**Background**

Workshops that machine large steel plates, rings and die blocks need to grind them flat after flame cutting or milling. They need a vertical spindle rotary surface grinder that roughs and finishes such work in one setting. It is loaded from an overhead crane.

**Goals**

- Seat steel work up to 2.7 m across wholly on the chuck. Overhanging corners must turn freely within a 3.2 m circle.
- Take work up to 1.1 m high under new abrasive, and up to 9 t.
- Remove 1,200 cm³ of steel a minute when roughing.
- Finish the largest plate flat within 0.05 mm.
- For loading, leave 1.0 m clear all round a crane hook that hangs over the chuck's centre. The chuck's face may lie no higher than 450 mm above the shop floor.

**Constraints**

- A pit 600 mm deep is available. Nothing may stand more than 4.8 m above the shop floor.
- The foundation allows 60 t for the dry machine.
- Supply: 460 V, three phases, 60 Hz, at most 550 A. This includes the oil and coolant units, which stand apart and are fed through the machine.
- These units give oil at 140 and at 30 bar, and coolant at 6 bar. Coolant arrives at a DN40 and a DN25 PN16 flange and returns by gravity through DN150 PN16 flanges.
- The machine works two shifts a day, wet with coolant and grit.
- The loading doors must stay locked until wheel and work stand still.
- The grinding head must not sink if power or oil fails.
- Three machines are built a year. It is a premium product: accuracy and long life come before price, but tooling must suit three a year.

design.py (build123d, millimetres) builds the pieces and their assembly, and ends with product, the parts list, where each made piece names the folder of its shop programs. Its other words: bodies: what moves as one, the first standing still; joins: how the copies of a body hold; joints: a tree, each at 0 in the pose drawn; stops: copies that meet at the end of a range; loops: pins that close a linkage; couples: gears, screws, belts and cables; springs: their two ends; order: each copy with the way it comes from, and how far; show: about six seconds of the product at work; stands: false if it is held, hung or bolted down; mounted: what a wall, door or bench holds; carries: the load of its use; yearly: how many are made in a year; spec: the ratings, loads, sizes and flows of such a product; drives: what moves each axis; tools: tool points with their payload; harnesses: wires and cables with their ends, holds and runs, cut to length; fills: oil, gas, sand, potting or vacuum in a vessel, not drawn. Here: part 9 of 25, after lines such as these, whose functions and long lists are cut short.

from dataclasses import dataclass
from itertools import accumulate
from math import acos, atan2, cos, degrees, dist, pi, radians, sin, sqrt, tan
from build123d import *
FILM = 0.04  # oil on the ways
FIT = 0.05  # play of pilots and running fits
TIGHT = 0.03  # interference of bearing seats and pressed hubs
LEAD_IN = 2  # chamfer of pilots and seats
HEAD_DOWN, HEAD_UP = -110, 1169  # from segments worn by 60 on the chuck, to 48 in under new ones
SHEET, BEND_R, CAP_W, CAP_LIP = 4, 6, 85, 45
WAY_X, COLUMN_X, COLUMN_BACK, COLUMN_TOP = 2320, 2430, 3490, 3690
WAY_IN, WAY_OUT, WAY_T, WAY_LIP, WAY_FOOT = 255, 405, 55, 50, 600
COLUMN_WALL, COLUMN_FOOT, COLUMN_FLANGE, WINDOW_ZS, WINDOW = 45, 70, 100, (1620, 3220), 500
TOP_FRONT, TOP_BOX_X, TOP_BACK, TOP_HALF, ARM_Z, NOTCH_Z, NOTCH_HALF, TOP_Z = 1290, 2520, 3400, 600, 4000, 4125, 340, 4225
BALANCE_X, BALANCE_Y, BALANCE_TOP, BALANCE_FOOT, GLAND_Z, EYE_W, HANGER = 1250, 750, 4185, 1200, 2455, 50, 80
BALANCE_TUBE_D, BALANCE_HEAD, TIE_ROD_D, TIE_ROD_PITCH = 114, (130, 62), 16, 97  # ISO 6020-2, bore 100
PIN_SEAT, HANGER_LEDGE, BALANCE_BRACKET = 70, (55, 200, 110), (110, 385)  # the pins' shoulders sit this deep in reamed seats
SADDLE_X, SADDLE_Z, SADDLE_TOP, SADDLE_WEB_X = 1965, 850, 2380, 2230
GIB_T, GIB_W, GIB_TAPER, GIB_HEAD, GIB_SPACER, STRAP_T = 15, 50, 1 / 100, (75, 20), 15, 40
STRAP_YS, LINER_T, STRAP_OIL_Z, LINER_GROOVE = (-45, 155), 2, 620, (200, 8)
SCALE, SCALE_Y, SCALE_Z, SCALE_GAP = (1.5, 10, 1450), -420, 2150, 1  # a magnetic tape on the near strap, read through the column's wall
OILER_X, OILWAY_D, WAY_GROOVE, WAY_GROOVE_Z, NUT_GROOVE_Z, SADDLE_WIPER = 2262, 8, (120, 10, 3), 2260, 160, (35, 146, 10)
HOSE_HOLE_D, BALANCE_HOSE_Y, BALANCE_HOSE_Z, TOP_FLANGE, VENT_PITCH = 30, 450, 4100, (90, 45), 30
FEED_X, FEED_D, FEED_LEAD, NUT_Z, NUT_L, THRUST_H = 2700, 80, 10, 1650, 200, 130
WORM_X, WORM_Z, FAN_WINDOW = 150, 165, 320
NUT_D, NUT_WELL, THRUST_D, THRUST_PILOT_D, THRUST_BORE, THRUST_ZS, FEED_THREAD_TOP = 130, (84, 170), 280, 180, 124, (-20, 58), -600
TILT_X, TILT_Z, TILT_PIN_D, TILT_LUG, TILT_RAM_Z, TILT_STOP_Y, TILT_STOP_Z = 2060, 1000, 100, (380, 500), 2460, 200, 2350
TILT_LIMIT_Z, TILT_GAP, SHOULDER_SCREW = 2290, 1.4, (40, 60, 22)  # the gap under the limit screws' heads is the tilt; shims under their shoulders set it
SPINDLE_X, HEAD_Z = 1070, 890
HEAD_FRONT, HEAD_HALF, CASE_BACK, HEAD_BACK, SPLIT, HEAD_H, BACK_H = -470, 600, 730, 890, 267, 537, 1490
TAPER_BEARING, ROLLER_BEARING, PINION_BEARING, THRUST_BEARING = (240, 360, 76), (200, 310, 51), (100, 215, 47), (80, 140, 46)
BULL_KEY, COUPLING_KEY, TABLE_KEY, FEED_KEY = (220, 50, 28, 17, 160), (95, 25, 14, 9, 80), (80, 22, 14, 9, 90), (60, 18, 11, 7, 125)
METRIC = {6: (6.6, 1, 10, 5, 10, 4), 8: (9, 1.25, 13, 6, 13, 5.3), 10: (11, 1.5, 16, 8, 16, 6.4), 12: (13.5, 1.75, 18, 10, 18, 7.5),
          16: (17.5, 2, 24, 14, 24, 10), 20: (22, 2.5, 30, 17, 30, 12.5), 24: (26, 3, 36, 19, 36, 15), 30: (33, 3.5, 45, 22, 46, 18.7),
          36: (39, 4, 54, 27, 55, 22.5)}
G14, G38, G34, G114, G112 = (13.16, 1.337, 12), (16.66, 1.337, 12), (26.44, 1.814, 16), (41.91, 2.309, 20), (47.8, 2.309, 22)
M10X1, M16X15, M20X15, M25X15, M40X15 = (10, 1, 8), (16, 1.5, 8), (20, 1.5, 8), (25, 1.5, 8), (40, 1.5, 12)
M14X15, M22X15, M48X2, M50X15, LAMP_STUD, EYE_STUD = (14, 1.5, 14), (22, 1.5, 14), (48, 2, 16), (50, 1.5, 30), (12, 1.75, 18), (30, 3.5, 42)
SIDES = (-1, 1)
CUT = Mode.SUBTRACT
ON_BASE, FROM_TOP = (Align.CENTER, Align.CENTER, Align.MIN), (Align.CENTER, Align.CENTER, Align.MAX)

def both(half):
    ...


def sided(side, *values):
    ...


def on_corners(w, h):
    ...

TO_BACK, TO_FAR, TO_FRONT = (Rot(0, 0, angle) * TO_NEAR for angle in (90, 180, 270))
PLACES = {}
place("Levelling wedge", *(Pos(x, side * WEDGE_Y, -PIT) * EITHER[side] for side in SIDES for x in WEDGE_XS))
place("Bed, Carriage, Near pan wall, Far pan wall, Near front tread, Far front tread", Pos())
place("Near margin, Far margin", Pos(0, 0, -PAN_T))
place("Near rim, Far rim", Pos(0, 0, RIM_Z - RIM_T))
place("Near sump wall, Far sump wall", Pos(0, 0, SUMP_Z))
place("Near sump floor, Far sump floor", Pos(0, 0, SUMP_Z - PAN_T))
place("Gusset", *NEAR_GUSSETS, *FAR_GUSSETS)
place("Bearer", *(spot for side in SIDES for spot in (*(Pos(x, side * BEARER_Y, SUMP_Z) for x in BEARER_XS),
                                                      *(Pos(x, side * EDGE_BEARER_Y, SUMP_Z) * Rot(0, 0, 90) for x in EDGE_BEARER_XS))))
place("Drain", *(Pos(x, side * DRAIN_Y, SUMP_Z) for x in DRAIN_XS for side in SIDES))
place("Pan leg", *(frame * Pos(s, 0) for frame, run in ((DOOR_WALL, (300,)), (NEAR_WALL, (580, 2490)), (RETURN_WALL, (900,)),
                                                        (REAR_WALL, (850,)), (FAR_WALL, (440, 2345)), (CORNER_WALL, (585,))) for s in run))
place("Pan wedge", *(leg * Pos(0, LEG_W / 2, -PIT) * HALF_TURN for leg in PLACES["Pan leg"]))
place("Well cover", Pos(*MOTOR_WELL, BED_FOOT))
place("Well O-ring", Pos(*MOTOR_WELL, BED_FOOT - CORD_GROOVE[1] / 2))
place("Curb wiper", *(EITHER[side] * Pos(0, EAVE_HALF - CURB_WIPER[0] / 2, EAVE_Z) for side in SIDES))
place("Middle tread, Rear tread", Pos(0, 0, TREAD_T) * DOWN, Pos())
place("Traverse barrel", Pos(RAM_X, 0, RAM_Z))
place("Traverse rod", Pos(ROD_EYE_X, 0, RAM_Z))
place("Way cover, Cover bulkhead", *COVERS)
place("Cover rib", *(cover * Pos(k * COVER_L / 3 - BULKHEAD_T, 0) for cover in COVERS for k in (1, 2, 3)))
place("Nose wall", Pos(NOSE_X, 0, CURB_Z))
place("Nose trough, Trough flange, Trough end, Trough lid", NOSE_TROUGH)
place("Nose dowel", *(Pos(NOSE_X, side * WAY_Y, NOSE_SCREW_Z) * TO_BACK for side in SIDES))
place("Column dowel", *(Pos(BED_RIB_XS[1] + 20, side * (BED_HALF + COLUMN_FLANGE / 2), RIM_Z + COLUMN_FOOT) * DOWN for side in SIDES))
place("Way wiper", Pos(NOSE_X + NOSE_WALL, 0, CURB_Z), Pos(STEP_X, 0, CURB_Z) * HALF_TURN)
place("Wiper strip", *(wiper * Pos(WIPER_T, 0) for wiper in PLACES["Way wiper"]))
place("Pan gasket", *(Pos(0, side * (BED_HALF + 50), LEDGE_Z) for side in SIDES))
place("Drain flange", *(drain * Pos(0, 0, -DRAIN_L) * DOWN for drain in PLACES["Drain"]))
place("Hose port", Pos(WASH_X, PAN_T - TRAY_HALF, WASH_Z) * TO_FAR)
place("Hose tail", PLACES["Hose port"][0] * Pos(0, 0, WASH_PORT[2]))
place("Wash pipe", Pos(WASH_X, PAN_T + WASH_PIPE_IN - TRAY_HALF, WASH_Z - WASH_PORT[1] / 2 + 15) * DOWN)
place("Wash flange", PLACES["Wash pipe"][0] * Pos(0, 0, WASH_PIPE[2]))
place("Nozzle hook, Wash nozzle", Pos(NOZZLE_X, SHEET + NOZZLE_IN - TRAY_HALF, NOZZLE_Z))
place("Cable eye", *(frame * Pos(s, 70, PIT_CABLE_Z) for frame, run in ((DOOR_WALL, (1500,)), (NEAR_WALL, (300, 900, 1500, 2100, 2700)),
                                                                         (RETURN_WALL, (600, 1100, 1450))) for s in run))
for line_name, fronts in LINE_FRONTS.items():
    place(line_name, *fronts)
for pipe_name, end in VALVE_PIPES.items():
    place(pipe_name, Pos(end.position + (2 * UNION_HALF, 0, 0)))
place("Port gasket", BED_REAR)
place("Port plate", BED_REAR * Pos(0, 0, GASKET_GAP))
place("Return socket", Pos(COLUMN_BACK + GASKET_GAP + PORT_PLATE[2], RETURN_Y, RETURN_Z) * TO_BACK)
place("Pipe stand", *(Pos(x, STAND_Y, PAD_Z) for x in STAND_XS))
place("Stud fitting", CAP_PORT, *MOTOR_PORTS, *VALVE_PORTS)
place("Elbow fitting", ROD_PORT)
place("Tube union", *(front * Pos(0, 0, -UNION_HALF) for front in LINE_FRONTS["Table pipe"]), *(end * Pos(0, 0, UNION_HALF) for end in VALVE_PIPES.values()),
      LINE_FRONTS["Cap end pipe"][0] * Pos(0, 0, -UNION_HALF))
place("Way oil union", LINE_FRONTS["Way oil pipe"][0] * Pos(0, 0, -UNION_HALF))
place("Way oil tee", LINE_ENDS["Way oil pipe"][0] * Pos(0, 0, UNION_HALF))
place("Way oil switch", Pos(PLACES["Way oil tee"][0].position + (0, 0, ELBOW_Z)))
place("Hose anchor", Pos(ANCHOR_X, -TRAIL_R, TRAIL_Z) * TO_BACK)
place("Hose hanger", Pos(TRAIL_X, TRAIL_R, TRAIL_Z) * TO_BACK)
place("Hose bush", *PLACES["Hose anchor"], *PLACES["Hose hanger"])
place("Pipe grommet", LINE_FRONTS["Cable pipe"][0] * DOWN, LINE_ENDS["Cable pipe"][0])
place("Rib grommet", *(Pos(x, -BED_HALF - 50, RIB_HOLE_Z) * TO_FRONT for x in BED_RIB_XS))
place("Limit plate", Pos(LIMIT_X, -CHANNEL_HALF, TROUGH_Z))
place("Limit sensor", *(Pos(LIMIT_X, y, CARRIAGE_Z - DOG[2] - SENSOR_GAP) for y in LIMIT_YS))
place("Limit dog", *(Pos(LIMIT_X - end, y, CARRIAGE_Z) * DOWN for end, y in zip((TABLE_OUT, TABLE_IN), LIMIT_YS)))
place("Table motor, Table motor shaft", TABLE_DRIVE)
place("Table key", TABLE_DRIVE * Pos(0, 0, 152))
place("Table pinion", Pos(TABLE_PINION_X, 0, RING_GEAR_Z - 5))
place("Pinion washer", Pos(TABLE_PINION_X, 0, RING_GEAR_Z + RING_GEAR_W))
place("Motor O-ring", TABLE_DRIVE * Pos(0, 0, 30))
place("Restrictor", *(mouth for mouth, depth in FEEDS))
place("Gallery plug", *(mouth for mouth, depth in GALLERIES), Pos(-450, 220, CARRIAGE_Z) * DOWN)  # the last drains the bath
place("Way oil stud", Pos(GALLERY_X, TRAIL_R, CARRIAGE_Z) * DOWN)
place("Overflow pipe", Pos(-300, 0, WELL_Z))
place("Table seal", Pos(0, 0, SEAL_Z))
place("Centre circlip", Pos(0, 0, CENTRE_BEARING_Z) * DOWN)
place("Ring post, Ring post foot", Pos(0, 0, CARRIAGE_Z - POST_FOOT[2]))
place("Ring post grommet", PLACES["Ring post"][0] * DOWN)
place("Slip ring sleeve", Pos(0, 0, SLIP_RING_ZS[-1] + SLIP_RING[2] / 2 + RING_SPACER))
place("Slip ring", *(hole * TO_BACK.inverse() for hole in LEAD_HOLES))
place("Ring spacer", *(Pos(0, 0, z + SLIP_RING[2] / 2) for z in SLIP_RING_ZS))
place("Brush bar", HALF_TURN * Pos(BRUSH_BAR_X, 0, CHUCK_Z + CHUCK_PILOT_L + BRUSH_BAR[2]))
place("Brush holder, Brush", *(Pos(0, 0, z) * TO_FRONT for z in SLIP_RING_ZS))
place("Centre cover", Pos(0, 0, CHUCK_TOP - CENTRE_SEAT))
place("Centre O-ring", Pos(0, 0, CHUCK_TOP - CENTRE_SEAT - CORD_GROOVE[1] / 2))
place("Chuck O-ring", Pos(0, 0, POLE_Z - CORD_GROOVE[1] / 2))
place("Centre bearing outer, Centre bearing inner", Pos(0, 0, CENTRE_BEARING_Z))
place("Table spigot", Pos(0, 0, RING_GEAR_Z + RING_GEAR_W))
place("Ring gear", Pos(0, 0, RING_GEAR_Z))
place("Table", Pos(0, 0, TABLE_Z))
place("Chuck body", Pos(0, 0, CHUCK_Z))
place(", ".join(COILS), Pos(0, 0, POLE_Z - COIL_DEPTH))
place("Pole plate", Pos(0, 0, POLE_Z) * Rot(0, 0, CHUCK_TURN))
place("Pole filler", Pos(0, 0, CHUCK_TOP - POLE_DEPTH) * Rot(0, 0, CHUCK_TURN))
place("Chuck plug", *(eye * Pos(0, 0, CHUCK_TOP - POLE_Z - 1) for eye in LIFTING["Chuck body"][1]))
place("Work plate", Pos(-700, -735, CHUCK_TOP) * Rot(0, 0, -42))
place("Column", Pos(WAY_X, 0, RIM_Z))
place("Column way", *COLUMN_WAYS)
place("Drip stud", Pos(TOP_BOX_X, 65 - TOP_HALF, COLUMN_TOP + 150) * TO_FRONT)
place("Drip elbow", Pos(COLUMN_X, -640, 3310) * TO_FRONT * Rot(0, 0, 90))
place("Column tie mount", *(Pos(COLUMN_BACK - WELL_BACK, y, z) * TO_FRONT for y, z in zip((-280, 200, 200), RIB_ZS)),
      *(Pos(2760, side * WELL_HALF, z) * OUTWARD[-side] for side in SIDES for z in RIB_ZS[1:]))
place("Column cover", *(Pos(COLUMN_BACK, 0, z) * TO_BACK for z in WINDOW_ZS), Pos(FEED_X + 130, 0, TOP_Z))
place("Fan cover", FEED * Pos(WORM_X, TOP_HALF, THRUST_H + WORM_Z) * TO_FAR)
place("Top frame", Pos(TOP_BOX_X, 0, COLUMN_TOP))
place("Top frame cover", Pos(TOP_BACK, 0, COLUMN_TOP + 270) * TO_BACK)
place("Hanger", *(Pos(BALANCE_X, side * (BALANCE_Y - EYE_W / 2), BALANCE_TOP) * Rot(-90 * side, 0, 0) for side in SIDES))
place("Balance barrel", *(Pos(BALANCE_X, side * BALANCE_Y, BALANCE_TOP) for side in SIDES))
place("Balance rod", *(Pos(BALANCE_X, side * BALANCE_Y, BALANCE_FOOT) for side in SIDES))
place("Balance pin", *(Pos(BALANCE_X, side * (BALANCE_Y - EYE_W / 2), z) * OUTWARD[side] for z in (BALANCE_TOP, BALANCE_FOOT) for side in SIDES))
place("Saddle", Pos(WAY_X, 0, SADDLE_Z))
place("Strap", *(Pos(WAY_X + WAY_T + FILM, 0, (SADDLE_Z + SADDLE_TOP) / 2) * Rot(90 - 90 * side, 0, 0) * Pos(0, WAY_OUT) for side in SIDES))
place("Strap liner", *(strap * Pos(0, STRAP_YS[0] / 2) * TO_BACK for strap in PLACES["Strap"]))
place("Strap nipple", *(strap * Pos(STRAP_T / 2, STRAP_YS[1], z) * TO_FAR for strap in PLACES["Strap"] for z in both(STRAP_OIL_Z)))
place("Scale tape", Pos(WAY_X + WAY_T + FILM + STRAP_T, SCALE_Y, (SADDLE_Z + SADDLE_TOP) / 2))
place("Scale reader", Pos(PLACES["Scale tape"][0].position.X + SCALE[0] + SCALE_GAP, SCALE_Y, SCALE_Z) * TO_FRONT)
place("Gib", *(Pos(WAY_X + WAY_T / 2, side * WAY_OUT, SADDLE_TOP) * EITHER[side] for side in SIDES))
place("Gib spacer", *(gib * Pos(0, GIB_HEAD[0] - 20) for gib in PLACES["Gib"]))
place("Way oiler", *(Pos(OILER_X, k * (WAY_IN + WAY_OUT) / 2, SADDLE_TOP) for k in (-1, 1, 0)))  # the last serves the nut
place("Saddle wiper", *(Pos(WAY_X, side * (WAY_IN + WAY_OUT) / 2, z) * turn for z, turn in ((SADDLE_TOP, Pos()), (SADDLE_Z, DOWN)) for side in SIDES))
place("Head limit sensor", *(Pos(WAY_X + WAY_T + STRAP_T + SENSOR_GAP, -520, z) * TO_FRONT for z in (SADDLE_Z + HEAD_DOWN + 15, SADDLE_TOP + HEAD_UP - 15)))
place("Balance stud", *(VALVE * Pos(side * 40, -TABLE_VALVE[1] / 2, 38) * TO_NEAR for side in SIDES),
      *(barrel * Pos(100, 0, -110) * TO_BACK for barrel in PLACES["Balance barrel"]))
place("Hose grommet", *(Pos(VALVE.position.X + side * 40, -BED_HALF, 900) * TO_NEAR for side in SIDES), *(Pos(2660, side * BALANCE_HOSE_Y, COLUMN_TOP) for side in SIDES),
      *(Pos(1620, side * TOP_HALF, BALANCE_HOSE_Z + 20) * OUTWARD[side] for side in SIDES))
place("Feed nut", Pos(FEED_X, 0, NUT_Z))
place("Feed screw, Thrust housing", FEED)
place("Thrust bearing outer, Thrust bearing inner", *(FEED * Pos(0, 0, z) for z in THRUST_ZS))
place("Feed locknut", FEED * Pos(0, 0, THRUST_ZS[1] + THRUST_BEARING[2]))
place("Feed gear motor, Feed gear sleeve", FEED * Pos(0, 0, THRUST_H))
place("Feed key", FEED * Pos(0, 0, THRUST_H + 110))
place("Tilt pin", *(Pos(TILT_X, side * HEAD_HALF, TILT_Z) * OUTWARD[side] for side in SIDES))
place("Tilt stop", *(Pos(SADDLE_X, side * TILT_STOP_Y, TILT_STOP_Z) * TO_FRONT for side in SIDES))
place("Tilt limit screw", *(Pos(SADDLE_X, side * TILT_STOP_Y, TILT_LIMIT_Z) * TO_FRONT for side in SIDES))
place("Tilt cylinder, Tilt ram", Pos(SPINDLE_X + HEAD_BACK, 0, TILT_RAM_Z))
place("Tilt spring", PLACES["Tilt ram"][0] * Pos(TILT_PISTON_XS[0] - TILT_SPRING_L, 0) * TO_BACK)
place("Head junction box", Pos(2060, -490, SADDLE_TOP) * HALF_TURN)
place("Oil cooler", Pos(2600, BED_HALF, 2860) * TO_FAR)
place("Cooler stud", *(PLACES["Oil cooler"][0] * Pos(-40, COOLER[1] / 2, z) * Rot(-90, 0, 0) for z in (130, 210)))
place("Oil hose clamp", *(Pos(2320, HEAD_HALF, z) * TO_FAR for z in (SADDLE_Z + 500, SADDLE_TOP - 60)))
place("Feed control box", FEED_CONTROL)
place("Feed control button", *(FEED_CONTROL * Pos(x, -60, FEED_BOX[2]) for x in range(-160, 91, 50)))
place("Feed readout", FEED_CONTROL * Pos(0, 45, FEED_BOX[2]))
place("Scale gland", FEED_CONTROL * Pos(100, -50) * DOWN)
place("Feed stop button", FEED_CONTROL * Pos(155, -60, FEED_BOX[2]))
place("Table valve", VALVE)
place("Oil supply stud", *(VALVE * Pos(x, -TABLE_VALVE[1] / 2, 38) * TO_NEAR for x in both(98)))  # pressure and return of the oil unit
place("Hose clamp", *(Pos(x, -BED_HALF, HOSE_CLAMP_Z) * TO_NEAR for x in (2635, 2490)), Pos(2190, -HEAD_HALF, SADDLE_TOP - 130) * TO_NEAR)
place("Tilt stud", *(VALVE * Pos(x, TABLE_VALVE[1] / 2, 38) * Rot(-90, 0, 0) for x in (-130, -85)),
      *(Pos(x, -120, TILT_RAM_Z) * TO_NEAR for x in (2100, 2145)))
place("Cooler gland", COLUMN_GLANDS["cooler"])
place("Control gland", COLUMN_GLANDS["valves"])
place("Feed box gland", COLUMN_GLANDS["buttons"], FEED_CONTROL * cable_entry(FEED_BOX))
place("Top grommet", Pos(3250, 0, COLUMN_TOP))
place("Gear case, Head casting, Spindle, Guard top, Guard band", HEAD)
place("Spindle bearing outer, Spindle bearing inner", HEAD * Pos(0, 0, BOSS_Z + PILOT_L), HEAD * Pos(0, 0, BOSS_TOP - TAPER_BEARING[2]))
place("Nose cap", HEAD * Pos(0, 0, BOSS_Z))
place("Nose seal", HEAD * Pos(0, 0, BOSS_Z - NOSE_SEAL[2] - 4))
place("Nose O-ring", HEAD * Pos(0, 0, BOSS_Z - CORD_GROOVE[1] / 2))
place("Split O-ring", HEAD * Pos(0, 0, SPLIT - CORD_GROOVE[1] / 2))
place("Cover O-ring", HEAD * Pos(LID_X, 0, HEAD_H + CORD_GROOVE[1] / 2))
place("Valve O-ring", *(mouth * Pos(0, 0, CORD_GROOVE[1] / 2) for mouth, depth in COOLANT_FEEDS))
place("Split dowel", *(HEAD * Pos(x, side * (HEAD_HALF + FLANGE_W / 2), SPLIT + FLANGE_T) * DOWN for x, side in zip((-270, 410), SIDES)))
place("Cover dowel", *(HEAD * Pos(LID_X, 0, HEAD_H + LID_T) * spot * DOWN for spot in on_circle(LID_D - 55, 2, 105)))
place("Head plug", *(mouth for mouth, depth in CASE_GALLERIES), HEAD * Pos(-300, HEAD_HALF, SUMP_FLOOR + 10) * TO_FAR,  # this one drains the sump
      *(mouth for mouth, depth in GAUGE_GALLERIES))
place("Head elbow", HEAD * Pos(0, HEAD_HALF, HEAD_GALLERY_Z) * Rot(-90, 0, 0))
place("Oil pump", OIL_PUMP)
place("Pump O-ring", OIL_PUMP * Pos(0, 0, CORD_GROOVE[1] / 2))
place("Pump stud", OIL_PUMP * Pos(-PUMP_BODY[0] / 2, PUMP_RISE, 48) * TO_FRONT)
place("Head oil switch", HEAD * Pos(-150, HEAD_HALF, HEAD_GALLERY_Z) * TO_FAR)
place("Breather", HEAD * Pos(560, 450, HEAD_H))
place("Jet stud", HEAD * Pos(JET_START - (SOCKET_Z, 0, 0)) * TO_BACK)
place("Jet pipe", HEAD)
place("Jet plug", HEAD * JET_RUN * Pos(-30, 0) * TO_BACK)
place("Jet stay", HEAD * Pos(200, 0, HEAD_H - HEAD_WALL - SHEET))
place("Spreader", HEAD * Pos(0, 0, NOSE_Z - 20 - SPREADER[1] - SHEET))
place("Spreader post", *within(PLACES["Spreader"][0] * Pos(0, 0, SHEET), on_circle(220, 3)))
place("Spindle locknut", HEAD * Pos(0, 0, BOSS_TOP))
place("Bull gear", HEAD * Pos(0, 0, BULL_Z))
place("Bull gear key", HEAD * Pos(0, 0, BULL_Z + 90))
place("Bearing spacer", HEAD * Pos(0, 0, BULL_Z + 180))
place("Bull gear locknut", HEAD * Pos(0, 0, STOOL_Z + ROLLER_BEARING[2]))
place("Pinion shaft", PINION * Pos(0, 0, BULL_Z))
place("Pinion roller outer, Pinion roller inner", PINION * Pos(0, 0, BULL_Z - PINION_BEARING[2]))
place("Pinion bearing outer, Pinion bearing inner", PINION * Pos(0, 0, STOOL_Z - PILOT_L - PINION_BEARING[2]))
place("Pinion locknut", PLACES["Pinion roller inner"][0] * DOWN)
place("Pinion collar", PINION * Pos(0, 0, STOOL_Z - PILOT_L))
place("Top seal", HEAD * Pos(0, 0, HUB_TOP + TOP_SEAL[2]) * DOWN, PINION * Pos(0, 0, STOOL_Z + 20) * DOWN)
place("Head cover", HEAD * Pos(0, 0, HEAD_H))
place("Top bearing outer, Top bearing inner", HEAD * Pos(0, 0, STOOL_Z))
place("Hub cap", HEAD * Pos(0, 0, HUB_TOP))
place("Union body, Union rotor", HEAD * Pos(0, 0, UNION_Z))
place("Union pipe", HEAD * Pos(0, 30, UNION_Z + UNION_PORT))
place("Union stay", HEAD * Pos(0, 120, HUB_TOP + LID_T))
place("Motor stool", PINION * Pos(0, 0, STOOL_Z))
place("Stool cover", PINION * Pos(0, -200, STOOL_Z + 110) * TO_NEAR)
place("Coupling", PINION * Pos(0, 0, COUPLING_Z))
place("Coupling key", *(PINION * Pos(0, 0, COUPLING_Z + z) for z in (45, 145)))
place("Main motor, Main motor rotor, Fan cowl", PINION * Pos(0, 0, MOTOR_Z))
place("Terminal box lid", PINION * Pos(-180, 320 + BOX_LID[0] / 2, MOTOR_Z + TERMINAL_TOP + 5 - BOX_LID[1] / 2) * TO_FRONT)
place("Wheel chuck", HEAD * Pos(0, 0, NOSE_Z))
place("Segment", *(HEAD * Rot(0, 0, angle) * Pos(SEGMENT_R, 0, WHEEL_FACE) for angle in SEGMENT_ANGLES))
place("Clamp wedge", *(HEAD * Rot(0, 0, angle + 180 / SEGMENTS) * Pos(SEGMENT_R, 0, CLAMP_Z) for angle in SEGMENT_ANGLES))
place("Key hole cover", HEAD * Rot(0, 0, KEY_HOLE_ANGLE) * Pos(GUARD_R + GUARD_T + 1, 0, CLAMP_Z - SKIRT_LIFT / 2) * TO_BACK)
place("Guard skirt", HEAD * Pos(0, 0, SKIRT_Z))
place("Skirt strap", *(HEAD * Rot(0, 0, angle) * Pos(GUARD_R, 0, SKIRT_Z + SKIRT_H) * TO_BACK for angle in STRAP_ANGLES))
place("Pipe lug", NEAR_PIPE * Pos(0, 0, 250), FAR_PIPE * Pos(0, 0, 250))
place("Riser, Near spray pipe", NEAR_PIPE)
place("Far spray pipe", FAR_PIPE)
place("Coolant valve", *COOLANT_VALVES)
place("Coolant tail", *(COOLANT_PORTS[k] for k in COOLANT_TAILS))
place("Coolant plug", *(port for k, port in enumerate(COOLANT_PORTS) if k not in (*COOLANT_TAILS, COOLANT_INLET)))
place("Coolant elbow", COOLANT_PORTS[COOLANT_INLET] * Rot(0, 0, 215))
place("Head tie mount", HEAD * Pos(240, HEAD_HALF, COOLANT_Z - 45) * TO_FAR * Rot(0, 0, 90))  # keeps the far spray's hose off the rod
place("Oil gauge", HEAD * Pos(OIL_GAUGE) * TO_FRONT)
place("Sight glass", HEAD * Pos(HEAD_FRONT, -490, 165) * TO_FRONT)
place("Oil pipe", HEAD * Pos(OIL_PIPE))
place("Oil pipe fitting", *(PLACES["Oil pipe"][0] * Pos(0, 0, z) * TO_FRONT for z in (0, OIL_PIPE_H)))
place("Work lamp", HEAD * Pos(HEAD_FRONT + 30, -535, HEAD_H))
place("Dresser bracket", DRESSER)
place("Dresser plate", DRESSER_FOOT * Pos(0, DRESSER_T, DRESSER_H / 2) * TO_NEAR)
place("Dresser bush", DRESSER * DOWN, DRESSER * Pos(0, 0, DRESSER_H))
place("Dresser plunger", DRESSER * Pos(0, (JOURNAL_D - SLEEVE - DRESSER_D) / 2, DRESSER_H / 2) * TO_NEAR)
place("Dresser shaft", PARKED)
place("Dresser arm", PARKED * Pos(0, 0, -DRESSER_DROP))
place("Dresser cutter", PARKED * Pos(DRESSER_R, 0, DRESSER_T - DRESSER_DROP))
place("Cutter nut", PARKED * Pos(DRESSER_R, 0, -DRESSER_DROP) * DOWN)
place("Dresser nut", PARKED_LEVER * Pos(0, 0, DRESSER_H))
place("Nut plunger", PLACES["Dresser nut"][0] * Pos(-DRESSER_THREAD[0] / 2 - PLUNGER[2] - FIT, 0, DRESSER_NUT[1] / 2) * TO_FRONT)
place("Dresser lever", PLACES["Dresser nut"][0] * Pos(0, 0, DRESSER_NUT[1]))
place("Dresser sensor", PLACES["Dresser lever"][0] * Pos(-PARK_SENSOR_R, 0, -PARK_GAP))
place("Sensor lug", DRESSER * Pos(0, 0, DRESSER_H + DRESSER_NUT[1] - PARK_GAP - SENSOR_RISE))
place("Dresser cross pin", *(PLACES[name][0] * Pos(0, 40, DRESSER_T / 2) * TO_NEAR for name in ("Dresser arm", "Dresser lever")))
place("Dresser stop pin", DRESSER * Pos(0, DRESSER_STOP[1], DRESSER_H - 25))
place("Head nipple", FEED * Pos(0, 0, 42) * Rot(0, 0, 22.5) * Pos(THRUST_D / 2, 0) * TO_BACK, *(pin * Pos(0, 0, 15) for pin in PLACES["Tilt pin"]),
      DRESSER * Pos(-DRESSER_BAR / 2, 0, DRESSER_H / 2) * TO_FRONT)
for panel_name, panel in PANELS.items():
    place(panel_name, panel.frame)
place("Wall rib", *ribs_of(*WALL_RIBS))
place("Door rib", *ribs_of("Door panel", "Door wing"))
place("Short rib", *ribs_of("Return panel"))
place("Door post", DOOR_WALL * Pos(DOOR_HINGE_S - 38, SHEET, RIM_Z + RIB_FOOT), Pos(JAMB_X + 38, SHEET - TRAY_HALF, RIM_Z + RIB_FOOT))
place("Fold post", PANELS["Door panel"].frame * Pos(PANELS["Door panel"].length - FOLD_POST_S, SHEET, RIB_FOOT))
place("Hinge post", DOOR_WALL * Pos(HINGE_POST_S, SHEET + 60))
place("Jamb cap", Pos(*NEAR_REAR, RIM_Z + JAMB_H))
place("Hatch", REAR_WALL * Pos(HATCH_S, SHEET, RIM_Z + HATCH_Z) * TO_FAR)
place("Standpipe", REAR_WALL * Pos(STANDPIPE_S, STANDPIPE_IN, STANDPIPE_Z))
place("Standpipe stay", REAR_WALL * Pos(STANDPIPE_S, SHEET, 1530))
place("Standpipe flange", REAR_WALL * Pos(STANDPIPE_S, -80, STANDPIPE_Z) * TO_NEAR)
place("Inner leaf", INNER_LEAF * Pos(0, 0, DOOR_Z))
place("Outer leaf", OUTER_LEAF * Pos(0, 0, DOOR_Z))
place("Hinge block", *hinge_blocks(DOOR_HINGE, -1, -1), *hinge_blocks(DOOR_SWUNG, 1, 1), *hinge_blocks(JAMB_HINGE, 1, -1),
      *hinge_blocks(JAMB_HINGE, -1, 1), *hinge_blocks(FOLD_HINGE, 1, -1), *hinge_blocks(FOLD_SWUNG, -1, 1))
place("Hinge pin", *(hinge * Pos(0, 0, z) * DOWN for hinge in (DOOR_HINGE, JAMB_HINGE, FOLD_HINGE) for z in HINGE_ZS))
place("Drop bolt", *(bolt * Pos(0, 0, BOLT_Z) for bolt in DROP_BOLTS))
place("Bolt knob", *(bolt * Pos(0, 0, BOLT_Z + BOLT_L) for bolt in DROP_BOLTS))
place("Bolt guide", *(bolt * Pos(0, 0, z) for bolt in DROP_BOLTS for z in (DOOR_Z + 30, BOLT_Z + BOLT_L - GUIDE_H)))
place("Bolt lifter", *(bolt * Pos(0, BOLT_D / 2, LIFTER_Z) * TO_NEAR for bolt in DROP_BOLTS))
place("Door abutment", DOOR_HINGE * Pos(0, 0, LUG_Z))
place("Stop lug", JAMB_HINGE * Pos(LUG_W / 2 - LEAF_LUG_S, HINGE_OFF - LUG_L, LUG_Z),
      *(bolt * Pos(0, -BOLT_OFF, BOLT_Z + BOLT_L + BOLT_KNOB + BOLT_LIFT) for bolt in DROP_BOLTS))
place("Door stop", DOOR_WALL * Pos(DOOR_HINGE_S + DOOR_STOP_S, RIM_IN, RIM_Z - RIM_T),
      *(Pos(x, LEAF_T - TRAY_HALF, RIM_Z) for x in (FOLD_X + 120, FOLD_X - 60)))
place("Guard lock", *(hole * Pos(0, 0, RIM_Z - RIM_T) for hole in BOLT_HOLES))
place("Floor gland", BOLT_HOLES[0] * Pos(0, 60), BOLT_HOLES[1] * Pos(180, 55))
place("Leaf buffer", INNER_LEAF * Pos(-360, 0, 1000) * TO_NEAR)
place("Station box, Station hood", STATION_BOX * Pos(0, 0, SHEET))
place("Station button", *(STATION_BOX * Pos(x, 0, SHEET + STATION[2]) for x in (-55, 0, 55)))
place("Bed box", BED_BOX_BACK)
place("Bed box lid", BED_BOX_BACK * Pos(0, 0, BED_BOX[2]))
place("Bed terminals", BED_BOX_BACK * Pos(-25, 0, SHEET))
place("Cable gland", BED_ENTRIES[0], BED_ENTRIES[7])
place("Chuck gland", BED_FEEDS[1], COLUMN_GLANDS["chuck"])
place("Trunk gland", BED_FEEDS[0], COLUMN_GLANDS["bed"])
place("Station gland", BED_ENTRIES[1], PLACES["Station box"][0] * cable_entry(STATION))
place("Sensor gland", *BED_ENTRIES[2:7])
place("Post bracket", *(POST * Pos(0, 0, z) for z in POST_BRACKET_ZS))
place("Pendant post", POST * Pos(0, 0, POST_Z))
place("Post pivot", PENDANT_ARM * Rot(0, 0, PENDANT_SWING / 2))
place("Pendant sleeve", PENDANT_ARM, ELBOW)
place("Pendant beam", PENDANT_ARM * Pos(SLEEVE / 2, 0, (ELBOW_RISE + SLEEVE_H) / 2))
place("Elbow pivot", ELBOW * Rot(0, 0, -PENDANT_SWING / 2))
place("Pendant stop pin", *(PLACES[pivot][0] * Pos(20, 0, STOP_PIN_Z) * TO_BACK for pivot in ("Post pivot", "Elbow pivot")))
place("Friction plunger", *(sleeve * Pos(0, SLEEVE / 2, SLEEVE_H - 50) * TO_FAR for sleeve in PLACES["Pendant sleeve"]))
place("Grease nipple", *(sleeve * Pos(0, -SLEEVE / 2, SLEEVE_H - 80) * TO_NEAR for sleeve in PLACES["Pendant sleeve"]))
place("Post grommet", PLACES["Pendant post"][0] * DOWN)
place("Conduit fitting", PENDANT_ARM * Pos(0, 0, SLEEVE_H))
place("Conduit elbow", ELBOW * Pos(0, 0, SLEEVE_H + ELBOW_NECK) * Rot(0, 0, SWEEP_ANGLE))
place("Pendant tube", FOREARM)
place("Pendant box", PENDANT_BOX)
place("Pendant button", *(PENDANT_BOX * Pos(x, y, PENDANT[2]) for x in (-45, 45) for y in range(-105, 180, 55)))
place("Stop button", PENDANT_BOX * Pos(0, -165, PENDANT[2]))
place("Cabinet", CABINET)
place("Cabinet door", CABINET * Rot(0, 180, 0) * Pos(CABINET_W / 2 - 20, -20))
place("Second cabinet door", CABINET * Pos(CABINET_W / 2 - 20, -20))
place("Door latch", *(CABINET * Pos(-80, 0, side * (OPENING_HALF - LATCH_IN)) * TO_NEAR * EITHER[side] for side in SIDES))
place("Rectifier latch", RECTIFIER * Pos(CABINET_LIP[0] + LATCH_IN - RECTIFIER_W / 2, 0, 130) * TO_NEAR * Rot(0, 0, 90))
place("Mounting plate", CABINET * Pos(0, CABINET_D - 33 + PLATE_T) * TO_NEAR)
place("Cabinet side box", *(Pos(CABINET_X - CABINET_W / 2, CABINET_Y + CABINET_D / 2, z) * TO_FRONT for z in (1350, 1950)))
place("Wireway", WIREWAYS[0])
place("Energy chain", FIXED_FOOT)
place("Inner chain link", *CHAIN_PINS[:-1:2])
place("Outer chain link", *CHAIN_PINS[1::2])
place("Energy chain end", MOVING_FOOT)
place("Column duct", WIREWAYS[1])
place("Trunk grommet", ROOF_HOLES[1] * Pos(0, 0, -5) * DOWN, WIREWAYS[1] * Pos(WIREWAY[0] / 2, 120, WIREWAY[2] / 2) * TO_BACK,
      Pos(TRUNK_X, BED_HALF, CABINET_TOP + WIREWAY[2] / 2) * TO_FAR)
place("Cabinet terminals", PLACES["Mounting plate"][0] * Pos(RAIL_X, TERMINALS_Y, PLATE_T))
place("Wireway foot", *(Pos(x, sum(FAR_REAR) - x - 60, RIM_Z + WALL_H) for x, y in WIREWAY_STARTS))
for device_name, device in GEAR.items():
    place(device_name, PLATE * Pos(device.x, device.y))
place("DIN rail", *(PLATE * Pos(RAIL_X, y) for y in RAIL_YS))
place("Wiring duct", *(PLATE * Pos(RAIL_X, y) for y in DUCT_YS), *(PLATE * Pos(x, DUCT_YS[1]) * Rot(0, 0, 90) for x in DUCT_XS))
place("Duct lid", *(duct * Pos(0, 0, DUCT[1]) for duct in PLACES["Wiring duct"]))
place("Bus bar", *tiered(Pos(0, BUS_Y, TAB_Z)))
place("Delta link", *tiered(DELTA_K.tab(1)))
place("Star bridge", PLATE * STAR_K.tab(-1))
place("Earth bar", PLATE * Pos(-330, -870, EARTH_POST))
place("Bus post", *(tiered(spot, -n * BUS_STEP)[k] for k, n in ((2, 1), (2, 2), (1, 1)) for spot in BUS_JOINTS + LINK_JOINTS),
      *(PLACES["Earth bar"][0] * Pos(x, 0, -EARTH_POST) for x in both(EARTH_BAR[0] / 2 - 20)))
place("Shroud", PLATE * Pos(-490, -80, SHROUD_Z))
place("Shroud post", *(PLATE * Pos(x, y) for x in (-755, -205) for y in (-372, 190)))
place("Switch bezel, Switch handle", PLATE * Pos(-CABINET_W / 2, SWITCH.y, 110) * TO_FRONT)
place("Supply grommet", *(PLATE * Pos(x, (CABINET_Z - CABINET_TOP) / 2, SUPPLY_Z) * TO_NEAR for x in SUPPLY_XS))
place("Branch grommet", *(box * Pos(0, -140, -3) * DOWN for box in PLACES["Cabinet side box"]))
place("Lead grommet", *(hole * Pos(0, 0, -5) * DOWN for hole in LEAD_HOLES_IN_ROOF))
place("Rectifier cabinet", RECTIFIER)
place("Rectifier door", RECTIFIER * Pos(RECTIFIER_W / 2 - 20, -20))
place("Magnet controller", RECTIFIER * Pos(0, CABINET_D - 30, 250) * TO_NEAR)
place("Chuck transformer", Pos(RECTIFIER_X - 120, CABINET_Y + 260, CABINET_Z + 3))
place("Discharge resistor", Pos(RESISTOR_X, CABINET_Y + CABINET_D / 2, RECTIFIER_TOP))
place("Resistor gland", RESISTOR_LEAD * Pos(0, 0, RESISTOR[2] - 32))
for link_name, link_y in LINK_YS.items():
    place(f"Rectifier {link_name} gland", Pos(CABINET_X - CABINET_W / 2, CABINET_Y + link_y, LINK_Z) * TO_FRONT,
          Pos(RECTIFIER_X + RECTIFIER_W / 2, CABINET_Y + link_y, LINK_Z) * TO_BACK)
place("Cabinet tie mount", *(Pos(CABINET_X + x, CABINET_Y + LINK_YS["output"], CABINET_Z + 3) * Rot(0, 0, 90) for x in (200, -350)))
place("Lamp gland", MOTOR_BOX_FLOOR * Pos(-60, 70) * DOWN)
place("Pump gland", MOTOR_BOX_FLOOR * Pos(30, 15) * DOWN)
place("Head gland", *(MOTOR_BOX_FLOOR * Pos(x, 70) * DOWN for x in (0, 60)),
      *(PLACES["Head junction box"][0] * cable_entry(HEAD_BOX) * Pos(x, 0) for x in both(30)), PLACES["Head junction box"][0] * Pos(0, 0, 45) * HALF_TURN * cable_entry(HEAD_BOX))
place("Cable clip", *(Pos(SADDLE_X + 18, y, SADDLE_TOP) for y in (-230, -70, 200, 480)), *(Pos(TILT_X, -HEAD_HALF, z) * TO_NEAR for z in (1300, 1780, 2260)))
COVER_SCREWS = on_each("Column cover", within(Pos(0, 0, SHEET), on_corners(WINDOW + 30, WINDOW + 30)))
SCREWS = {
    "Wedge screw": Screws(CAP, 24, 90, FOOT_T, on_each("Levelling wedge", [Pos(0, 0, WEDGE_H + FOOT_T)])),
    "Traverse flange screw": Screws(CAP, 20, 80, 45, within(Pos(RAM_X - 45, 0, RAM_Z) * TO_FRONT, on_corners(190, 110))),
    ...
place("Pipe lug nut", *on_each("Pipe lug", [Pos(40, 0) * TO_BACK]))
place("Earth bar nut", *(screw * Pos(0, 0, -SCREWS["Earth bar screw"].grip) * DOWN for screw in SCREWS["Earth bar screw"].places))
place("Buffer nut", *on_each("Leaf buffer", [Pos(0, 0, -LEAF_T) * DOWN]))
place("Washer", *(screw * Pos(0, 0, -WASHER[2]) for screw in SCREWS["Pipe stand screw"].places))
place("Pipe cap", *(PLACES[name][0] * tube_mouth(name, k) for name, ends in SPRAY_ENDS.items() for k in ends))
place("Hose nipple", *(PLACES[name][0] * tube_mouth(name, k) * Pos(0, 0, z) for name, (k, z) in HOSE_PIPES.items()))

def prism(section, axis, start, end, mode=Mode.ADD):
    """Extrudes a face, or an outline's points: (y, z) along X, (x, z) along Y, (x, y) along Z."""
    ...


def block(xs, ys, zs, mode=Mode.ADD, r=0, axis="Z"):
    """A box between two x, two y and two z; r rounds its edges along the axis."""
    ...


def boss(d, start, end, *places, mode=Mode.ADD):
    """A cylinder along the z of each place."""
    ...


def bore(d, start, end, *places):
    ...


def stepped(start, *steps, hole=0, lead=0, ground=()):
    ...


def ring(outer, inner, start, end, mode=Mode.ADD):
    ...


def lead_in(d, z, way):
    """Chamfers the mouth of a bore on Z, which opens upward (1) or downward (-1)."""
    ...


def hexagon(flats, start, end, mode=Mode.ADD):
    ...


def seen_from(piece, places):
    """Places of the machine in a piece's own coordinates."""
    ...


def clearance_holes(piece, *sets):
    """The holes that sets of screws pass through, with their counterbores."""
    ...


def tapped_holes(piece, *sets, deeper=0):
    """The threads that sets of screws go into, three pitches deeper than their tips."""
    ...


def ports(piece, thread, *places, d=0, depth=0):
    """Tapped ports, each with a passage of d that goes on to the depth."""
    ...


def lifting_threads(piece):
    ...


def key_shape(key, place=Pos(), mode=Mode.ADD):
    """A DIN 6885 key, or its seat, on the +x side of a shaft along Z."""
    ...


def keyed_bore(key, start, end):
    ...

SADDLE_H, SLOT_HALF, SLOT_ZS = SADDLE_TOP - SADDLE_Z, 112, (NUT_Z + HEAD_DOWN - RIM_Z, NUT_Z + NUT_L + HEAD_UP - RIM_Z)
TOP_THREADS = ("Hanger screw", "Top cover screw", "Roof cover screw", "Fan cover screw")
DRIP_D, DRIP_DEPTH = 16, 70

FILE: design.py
def top_frame_casting():
    front, back, top, arm = TOP_FRONT - TOP_BOX_X, TOP_BACK - TOP_BOX_X, TOP_Z - COLUMN_TOP, ARM_Z - COLUMN_TOP
    notch = NOTCH_Z - COLUMN_TOP
    prism([(front, arm), (-340, arm, 20), (-320, arm - 80, 20), (0, arm - 80, 30), (0, 0), (back, 0), (back, top - 25, 25), (front, top)], "Y", *both(TOP_HALF))
    prism([(-NOTCH_HALF, 0), (NOTCH_HALF, 0), (NOTCH_HALF, notch, 30), (-NOTCH_HALF, notch, 30)], "X", front, 0, CUT)
    block((0, back), both(TOP_HALF + TOP_FLANGE[0]), (0, TOP_FLANGE[1]), r=20)
    block((180, back - 70), (-TOP_HALF - 4, -TOP_HALF), (235, 335), r=10, axis="Y")  # name pad
    block((30, back - 30), both(TOP_HALF - 30), (0, top - 60), CUT, r=30)
    block((back - 30, back), both(450), (90, 450), CUT, r=50, axis="X")
    for x, opening in ((front + 130, 300), (front + 690, 0)):  # cells; those of the two beams are roofed where the arm is in tension
        block((x, x + 530), both(NOTCH_HALF - 10), (notch + 30, top), CUT, r=30)
        for side in SIDES:
            block((x, x + 530), sided(side, NOTCH_HALF + 30, TOP_HALF - 35), (arm + 35, top - 55), CUT, r=30)
            if opening:
                block((x + 10, x + opening), sided(side, NOTCH_HALF + 40, TOP_HALF - 45), (top - 55, top), CUT, r=30)
            else:
                block((x + 60, x + 470), sided(side, NOTCH_HALF - 10, NOTCH_HALF + 40), (arm + 40, arm + 90), CUT, r=20, axis="Y")
    # The feed's reducer lifts out through the roof; its rapid motor breathes, and comes out, through the far wall
    hatch = PLACES["Column cover"][2].position.X - TOP_BOX_X
    block([hatch + x for x in both(WINDOW / 2 + 35)], both(WINDOW / 2 + 35), (top - 40, top), r=20)
    block([hatch + x for x in both(WINDOW / 2)], both(WINDOW / 2), (top - 70, top), CUT, r=60)
    bore(FAN_WINDOW, -40, 0, *seen_from("Top frame", PLACES["Fan cover"]))
    out, width, height = HANGER_LEDGE
    for side in SIDES:
        prism([(front, top - HANGER), (front - out, top - HANGER), (front - out, top - HANGER - height + out), (front, top - HANGER - height)],
              "Y", *sided(side, TOP_HALF - width, TOP_HALF))
        block((front + 200, -20), sided(side, TOP_HALF, TOP_HALF + 15), (arm + 50, arm + 75))
        prism([(front, top - 10), (front + 120, top - 10), (front + 120, top + 105, 45), (front, top + 105, 45)], "Y", *sided(side, 515, 550))  # lifting ear
        bore(90, front + 600, 40, Pos(0, side * BALANCE_HOSE_Y, BALANCE_HOSE_Z - COLUMN_TOP) * TO_BACK)  # for the cylinder's hose
    bore(45, *both(TOP_HALF), Pos(front + 60, 0, top + 50) * TO_FAR)


def make_top_frame():
    """A box over the feed drive, and an arm that carries the counterbalance, channelled to clear the motor."""
    with BuildPart() as frame:
        top_frame_casting()
        bore(HOSE_HOLE_D, -40, 0, *seen_from("Top frame", PLACES["Hose grommet"][4:]))
        ports("Top frame", G34, *PLACES["Drip stud"], d=DRIP_D, depth=DRIP_DEPTH)
        clearance_holes("Top frame", "Top frame screw")
        tapped_holes("Top frame", *TOP_THREADS)
    return frame.part


def make_top_frame_cover():
    with BuildPart() as cover:
        block(both(485), both(215), (0, SHEET), r=20)
        with GridLocations(260, VENT_PITCH, 3, 8):
            Box(200, 8, SHEET, align=ON_BASE, mode=CUT)
        clearance_holes("Top frame cover", "Top cover screw")
    return cover.part


def make_fan_cover():
    with BuildPart() as cover:
        boss(FAN_WINDOW + 80, 0, SHEET)
        with GridLocations(120, VENT_PITCH / 2, 2, 13):
            Box(110, 8, SHEET, align=ON_BASE, mode=CUT)
        clearance_holes("Fan cover", "Fan cover screw")
    return cover.part


def pin_seats(piece, pins):
    """The shoulder of a counterbalance pin takes the bending; its thread only keeps it in."""
    bore(SHOULDER_SCREW[0] + FIT, -PIN_SEAT, 0, *seen_from(piece, pins))
    ports(piece, EYE_STUD, *(pin * Pos(0, 0, -PIN_SEAT) for pin in pins))


def make_hanger():
    """It lies on a ledge of the top frame, and its screws hold its inner end down."""
    with BuildPart() as hanger:
        block(both(HANGER / 2), both(HANGER / 2), (-485, 0))
        pin_seats("Hanger", PLACES["Balance pin"][:1])
        clearance_holes("Hanger", "Hanger screw")
    return hanger.part


def cylinder_eye(d):
    boss(d, *both(EYE_W / 2 - 0.1), TO_FAR)
    bore(40 + FIT, *both(EYE_W / 2), TO_FAR)


def make_balance_barrel():
    """Tie-rod cylinder 100/40 with its holding valve and feed tube to the rod end; it hangs from its eye."""
    foot, top, (square, height) = GLAND_Z - BALANCE_TOP, -75, BALANCE_HEAD
    with BuildSketch() as nuts:
        with GridLocations(TIE_ROD_PITCH, TIE_ROD_PITCH, 2, 2):
            RegularPolygon(METRIC[TIE_ROD_D][4] / 2, 6, major_radius=False)
    with BuildPart() as barrel:
        stepped(foot - 12, (66, foot), (BALANCE_TUBE_D, top))
        for z in (foot, top - height):
            block(both(square / 2), both(square / 2), (z, z + height), r=6)
        boss(TIE_ROD_D, foot - 16, top + 16, *on_corners(TIE_ROD_PITCH, TIE_ROD_PITCH))
        for zs in ((foot - 13, foot), (top, top + 13)):
            prism(nuts.sketch, "Z", *zs)
        block(both(32), both(EYE_W / 2 - 3), (top, -30))
        cylinder_eye(100)
        boss(20, foot + 30, -110, Pos(85, 0))
        for z in (foot + 10, -130):
            block((50, 100), both(18), (z, z + 40))
        bore(100, foot + 70, foot + 150 + HEAD_UP - HEAD_DOWN)
        bore(40 + FIT, foot - 12, foot + 70)
        ports("Balance barrel", G14, PLACES["Balance stud"][2])
    return barrel.part


def make_balance_rod():
    piston = GLAND_Z + 80 - HEAD_DOWN - BALANCE_FOOT
    with BuildPart() as rod:
        stepped(25, (40, piston), (100 - FIT, piston + 60))
        cylinder_eye(80)
    return rod.part


def make_shoulder_screw(seat=0):
    shoulder, head, height = SHOULDER_SCREW
    with BuildPart() as screw:
        stepped(-seat - EYE_STUD[2], (EYE_STUD[0], -seat), (shoulder, EYE_W), (head, EYE_W + height))
        hexagon(22, EYE_W + 8, EYE_W + height, CUT)
    return screw.part


SADDLE_THREADS = ("Cable clip screw", "Gib screw", "Feed nut screw", "Tilt pin screw", "Tilt cylinder screw", "Junction box screw", "Hose clamp screw", "Oil hose clamp screw",
                  "Saddle wiper screw")
LUG_POCKET_H, TILT_STOP_D = 280, 25
# Where the oil comes out: the two ways' grooves, and the nut's seat
SADDLE_OUTLETS = [*(Pos(WAY_X - FILM, oiler.position.Y, WAY_GROOVE_Z) * TO_BACK for oiler in PLACES["Way oiler"][:2]),
                  Pos(FEED_X + 100, 0, NUT_Z + NUT_GROOVE_Z) * TO_BACK]


def gib_line(top):
    """The tapered room of a gib, from the way's edge and the saddle's top."""
    return [(FILM, -SADDLE_H), (GIB_T, -SADDLE_H), (GIB_T + GIB_TAPER * (SADDLE_H + top), top)]


def saddle_casting(stock=0):
    """The stock lies in the ways' channel, the lugs' pockets and the nut's seat."""
    front, web, nut, screw = SADDLE_X - WAY_X, SADDLE_WEB_X - WAY_X, NUT_Z - SADDLE_Z, FEED_X - WAY_X
    half = [(front, HEAD_HALF, 15), (WAY_T + FILM, HEAD_HALF), (WAY_T + FILM, WAY_OUT + GIB_T / 2), (stock - FILM, WAY_OUT + GIB_T / 2),
            (stock - FILM, WAY_IN - 10), (-10, WAY_IN - 10), (-30, WAY_IN - 30)]
    prism(half + [(x, -y, *r) for x, y, *r in half[::-1]], "Z", 0, SADDLE_H)
    prism([(-40, -100), (screw + 100, -100, 60), (screw + 100, 100, 60), (-40, 100)], "Z", nut, nut + NUT_L)
    block((0, screw - 130), both(110), (nut + 50, nut + NUT_GROOVE_Z - 30), CUT, r=30, axis="Y")
    bore(NUT_D - 2 * stock, nut, nut + NUT_L, Pos(screw, 0))
    for zs in ((320, 740), (780, 1220), (1260, SADDLE_H - 60)):
        for ys in ((-560, -310), both(275), (310, 560)):
            block((front, web), ys, zs, CUT, r=25, axis="X")
    block((front, web), both(275), (40, LUG_POCKET_H), CUT, r=25, axis="X")
    for side in SIDES:
        block((front, web), sided(side, TILT_LUG[0] + stock, TILT_LUG[1] - stock), (0, LUG_POCKET_H), CUT)
        block((front, web), sided(side, TILT_STOP_Y - 40, 300), (TILT_LIMIT_Z - SADDLE_Z - 40, SADDLE_H - 30), r=20, axis="X")  # for a limit screw


def make_saddle():
    """A ribbed slide that wraps the ways, with pockets for the head's lugs and a lug for the feed nut."""
    with BuildPart() as saddle:
        saddle_casting()
        for side in SIDES:
            prism([(side * (WAY_OUT + y), SADDLE_H + z) for y, z in (*gib_line(0), (FILM, 0))], "X", -FILM, WAY_T + FILM, CUT)
        bore(TILT_PIN_D, *both(HEAD_HALF), Pos(TILT_X - WAY_X, 0, TILT_Z - SADDLE_Z) * TO_FAR)
        bore(TILT_STOP_D, -30, 0, *seen_from("Saddle", PLACES["Tilt stop"]))
        ports("Saddle", EYE_STUD, *PLACES["Tilt limit screw"])
        for oiler, outlet in zip(PLACES["Way oiler"], SADDLE_OUTLETS):
            ports("Saddle", G14, oiler, d=OILWAY_D, depth=SADDLE_TOP - outlet.position.Z + 5)
            bore(OILWAY_D - 2, OILER_X - outlet.position.X, 0, *seen_from("Saddle", [outlet]))
        with BuildSketch(*map(Plane, seen_from("Saddle", SADDLE_OUTLETS[:2]))):
            SlotOverall(*WAY_GROOVE[:2])
        extrude(amount=-WAY_GROOVE[2], mode=CUT)
        lifting_threads("Saddle")
        clearance_holes("Saddle", "Strap screw")
        tapped_holes("Saddle", *SADDLE_THREADS)
    return saddle.part


def make_way_oiler():
    with BuildPart() as oiler:
        stepped(-G14[2], (G14[0], 0), (16, 28), (68, 125), lead=1)
        hexagon(19, 0, 10)
    return oiler.part


def make_saddle_wiper():
    """A rubber lip on a steel strip"""
    depth, width, t = SADDLE_WIPER
    with BuildPart() as wiper:
        prism([(-depth, 0), (-3, 0), (-3, t - 5), (0, t + 2), (-8, t), (-depth, t)], "Y", *both(width / 2))
        clearance_holes("Saddle wiper", "Saddle wiper screw")
    return wiper.part


STRAP_OUTLETS, STRAP_OILWAY = [Pos(LINER_T, STRAP_YS[0] / 2, z) * TO_FRONT for z in both(STRAP_OIL_Z)], STRAP_YS[1] - STRAP_YS[0] / 2 + 5


def make_strap():
    """Lined with bronze where it runs behind the way, and oiled at both ends; wear is taken up by grinding its seat"""
    with BuildPart() as strap:
        block((0, STRAP_T), STRAP_YS, both(SADDLE_H / 2))
        block((0, LINER_T), (STRAP_YS[0], 0), both(SADDLE_H / 2), CUT)
        ports("Strap", M10X1, *PLACES["Strap nipple"][:2], d=OILWAY_D, depth=STRAP_OILWAY)
        bore(OILWAY_D - 2, LINER_T - STRAP_T / 2, 0, *STRAP_OUTLETS)
        lifting_threads("Strap")
        tapped_holes("Strap", "Strap screw")
    return strap.part


def make_strap_liner():
    with BuildPart() as liner:
        with BuildSketch():
            Rectangle(-STRAP_YS[0], SADDLE_H)
            with GridLocations(0, 2 * STRAP_OIL_Z, 1, 2):
                SlotOverall(*LINER_GROOVE, rotation=90, mode=CUT)
        extrude(amount=LINER_T)
    return liner.part


def make_scale_tape():
    t, width, length = SCALE
    with BuildPart() as tape:
        block((0, t), both(width / 2), both(length / 2))
    return tape.part


GIB = [*gib_line(GIB_SPACER), (GIB_HEAD[0], GIB_SPACER), (GIB_HEAD[0], GIB_SPACER + GIB_HEAD[1]), (FILM, GIB_SPACER + GIB_HEAD[1])]


def make_gib():
    """Tapered 1 in 100; wear is taken up by shortening the spacer under its head"""
    with BuildPart() as gib:
        prism(GIB, "X", *both(GIB_W / 2))
        clearance_holes("Gib", "Gib screw")
    return gib.part


def make_gib_spacer():
    with BuildPart() as spacer:
        ring(27, METRIC[12][0], 0, GIB_SPACER)
    return spacer.part


def make_feed_nut():
    """Tr80x10 to ISO 2904; its oil hole meets the saddle's drilling"""
    with BuildPart() as nut:
        stepped(-30, (196, 0), (NUT_D - FIT, NUT_L - 10), hole=FEED_D, lead=LEAD_IN)
        bore(NUT_WELL[0], NUT_WELL[1], NUT_L)  # run-out of the thread
        bore(OILWAY_D, 0, NUT_D, Pos(0, 0, NUT_GROOVE_Z) * TO_FRONT)
        clearance_holes("Feed nut", "Feed nut screw")
    return nut.part


FEED_END, FEED_NUT_Z = NUT_Z + HEAD_DOWN - 60 - COLUMN_TOP, THRUST_ZS[1] + THRUST_BEARING[2]
FEED_STEPS = [(FEED_D, FEED_THREAD_TOP), (FEED_D - FEED_LEAD - 2, FEED_THREAD_TOP + 25), (FEED_D, THRUST_ZS[0] - 25), (98, THRUST_ZS[0]),
              (THRUST_BEARING[0] + TIGHT, FEED_NUT_Z - 6), (FEED_D - 3, FEED_NUT_Z - 1), (FEED_D, THRUST_H - 5), (FEED_KEY[0] + TIGHT, THRUST_H + 200)]
FEED_JOURNALS = (4, 7)


def make_feed_screw():
    """Tr80x10 to ISO 2904; it hangs in two taper roller bearings on the column's top"""
    with BuildPart() as screw:
        stepped(FEED_END, *FEED_STEPS, lead=1.5, ground=FEED_JOURNALS)
        key_shape(FEED_KEY, *seen_from("Feed screw", PLACES["Feed key"]), CUT)
    return screw.part


def make_thrust_housing():
    with BuildPart() as housing:
        stepped(THRUST_ZS[0], (THRUST_PILOT_D - FIT, 0), (THRUST_D, THRUST_H), hole=THRUST_BORE, lead=LEAD_IN)
        for mouth, floor, side in ((THRUST_ZS[0], THRUST_ZS[0] + THRUST_BEARING[2], -1), (THRUST_H, THRUST_ZS[1], 1)):
            bore(THRUST_BEARING[1] - TIGHT, mouth, floor)
            lead_in(THRUST_BEARING[1] - TIGHT, mouth, side)
        ports("Thrust housing", M10X1, PLACES["Head nipple"][0], d=OILWAY_D, depth=THRUST_D / 2)
        clearance_holes("Thrust housing", "Thrust housing screw")
        tapped_holes("Thrust housing", "Feed gear screw")
    return housing.part


FEED_SOCKETS = (340, 380, 65), (290, -340, 45)


def make_feed_gear_motor():
    """Worm reducer with the rapid motor on one end of its worm, and the clutch and geared feed motor (0.1 to 2 mm a minute) on the other"""
    worm = Pos(WORM_X, 0, WORM_Z) * TO_FAR
    with BuildPart() as drive:
        stepped(0, (280, 25), (190, 95), (210, 240))
        block((90, 240), both(65), (75, 255), r=15)
        for d, start, end in ((150, 65, 200), (300, 200, 220), (260, 220, 550), (150, -200, -65), (170, -480, -200)):
            boss(d, start, end, worm)
        for x, y, half in FEED_SOCKETS:  # terminal boxes
            block((220, x), (y - half, y + half), (WORM_Z - half, WORM_Z + half), r=10, axis="X")
        bore(90 + FIT, 0, 220)
        clearance_holes("Feed gear motor", "Feed gear screw")
    return drive.part


def make_feed_gear_sleeve():
    with BuildPart() as sleeve:
        boss(90, 0, 220 - FIT)
        keyed_bore(FEED_KEY, 0, 220)
    return sleeve.part

TILT_PIN_END, TILT_PIN_STEPS, TILT_GREASE_Z = -315, [(TILT_PIN_D - FIT, 0), (165, 15)], sum(TILT_LUG) / 2 - HEAD_HALF
TILT_STOP_STEPS = [(TILT_STOP_D + TIGHT, 0), (50, SADDLE_X - SPINDLE_X - HEAD_BACK)]


def make_tilt_pin():
    with BuildPart() as pin:
        stepped(TILT_PIN_END, *TILT_PIN_STEPS, lead=LEAD_IN, ground=[0])
        ports("Tilt pin", M10X1, PLACES["Head nipple"][1], d=OILWAY_D, depth=20 - TILT_GREASE_Z)
        bore(OILWAY_D - 2, 0, TILT_PIN_D, Pos(0, 0, TILT_GREASE_Z) * TO_BACK)
        clearance_holes("Tilt pin", "Tilt pin screw")
    return pin.part


def make_tilt_stop():
    """Hardened; ground to the height at which the spindle is square"""
    with BuildPart() as stop:
        stepped(-TILT_STOP_D, *TILT_STOP_STEPS, lead=1, ground=[0])
    return stop.part
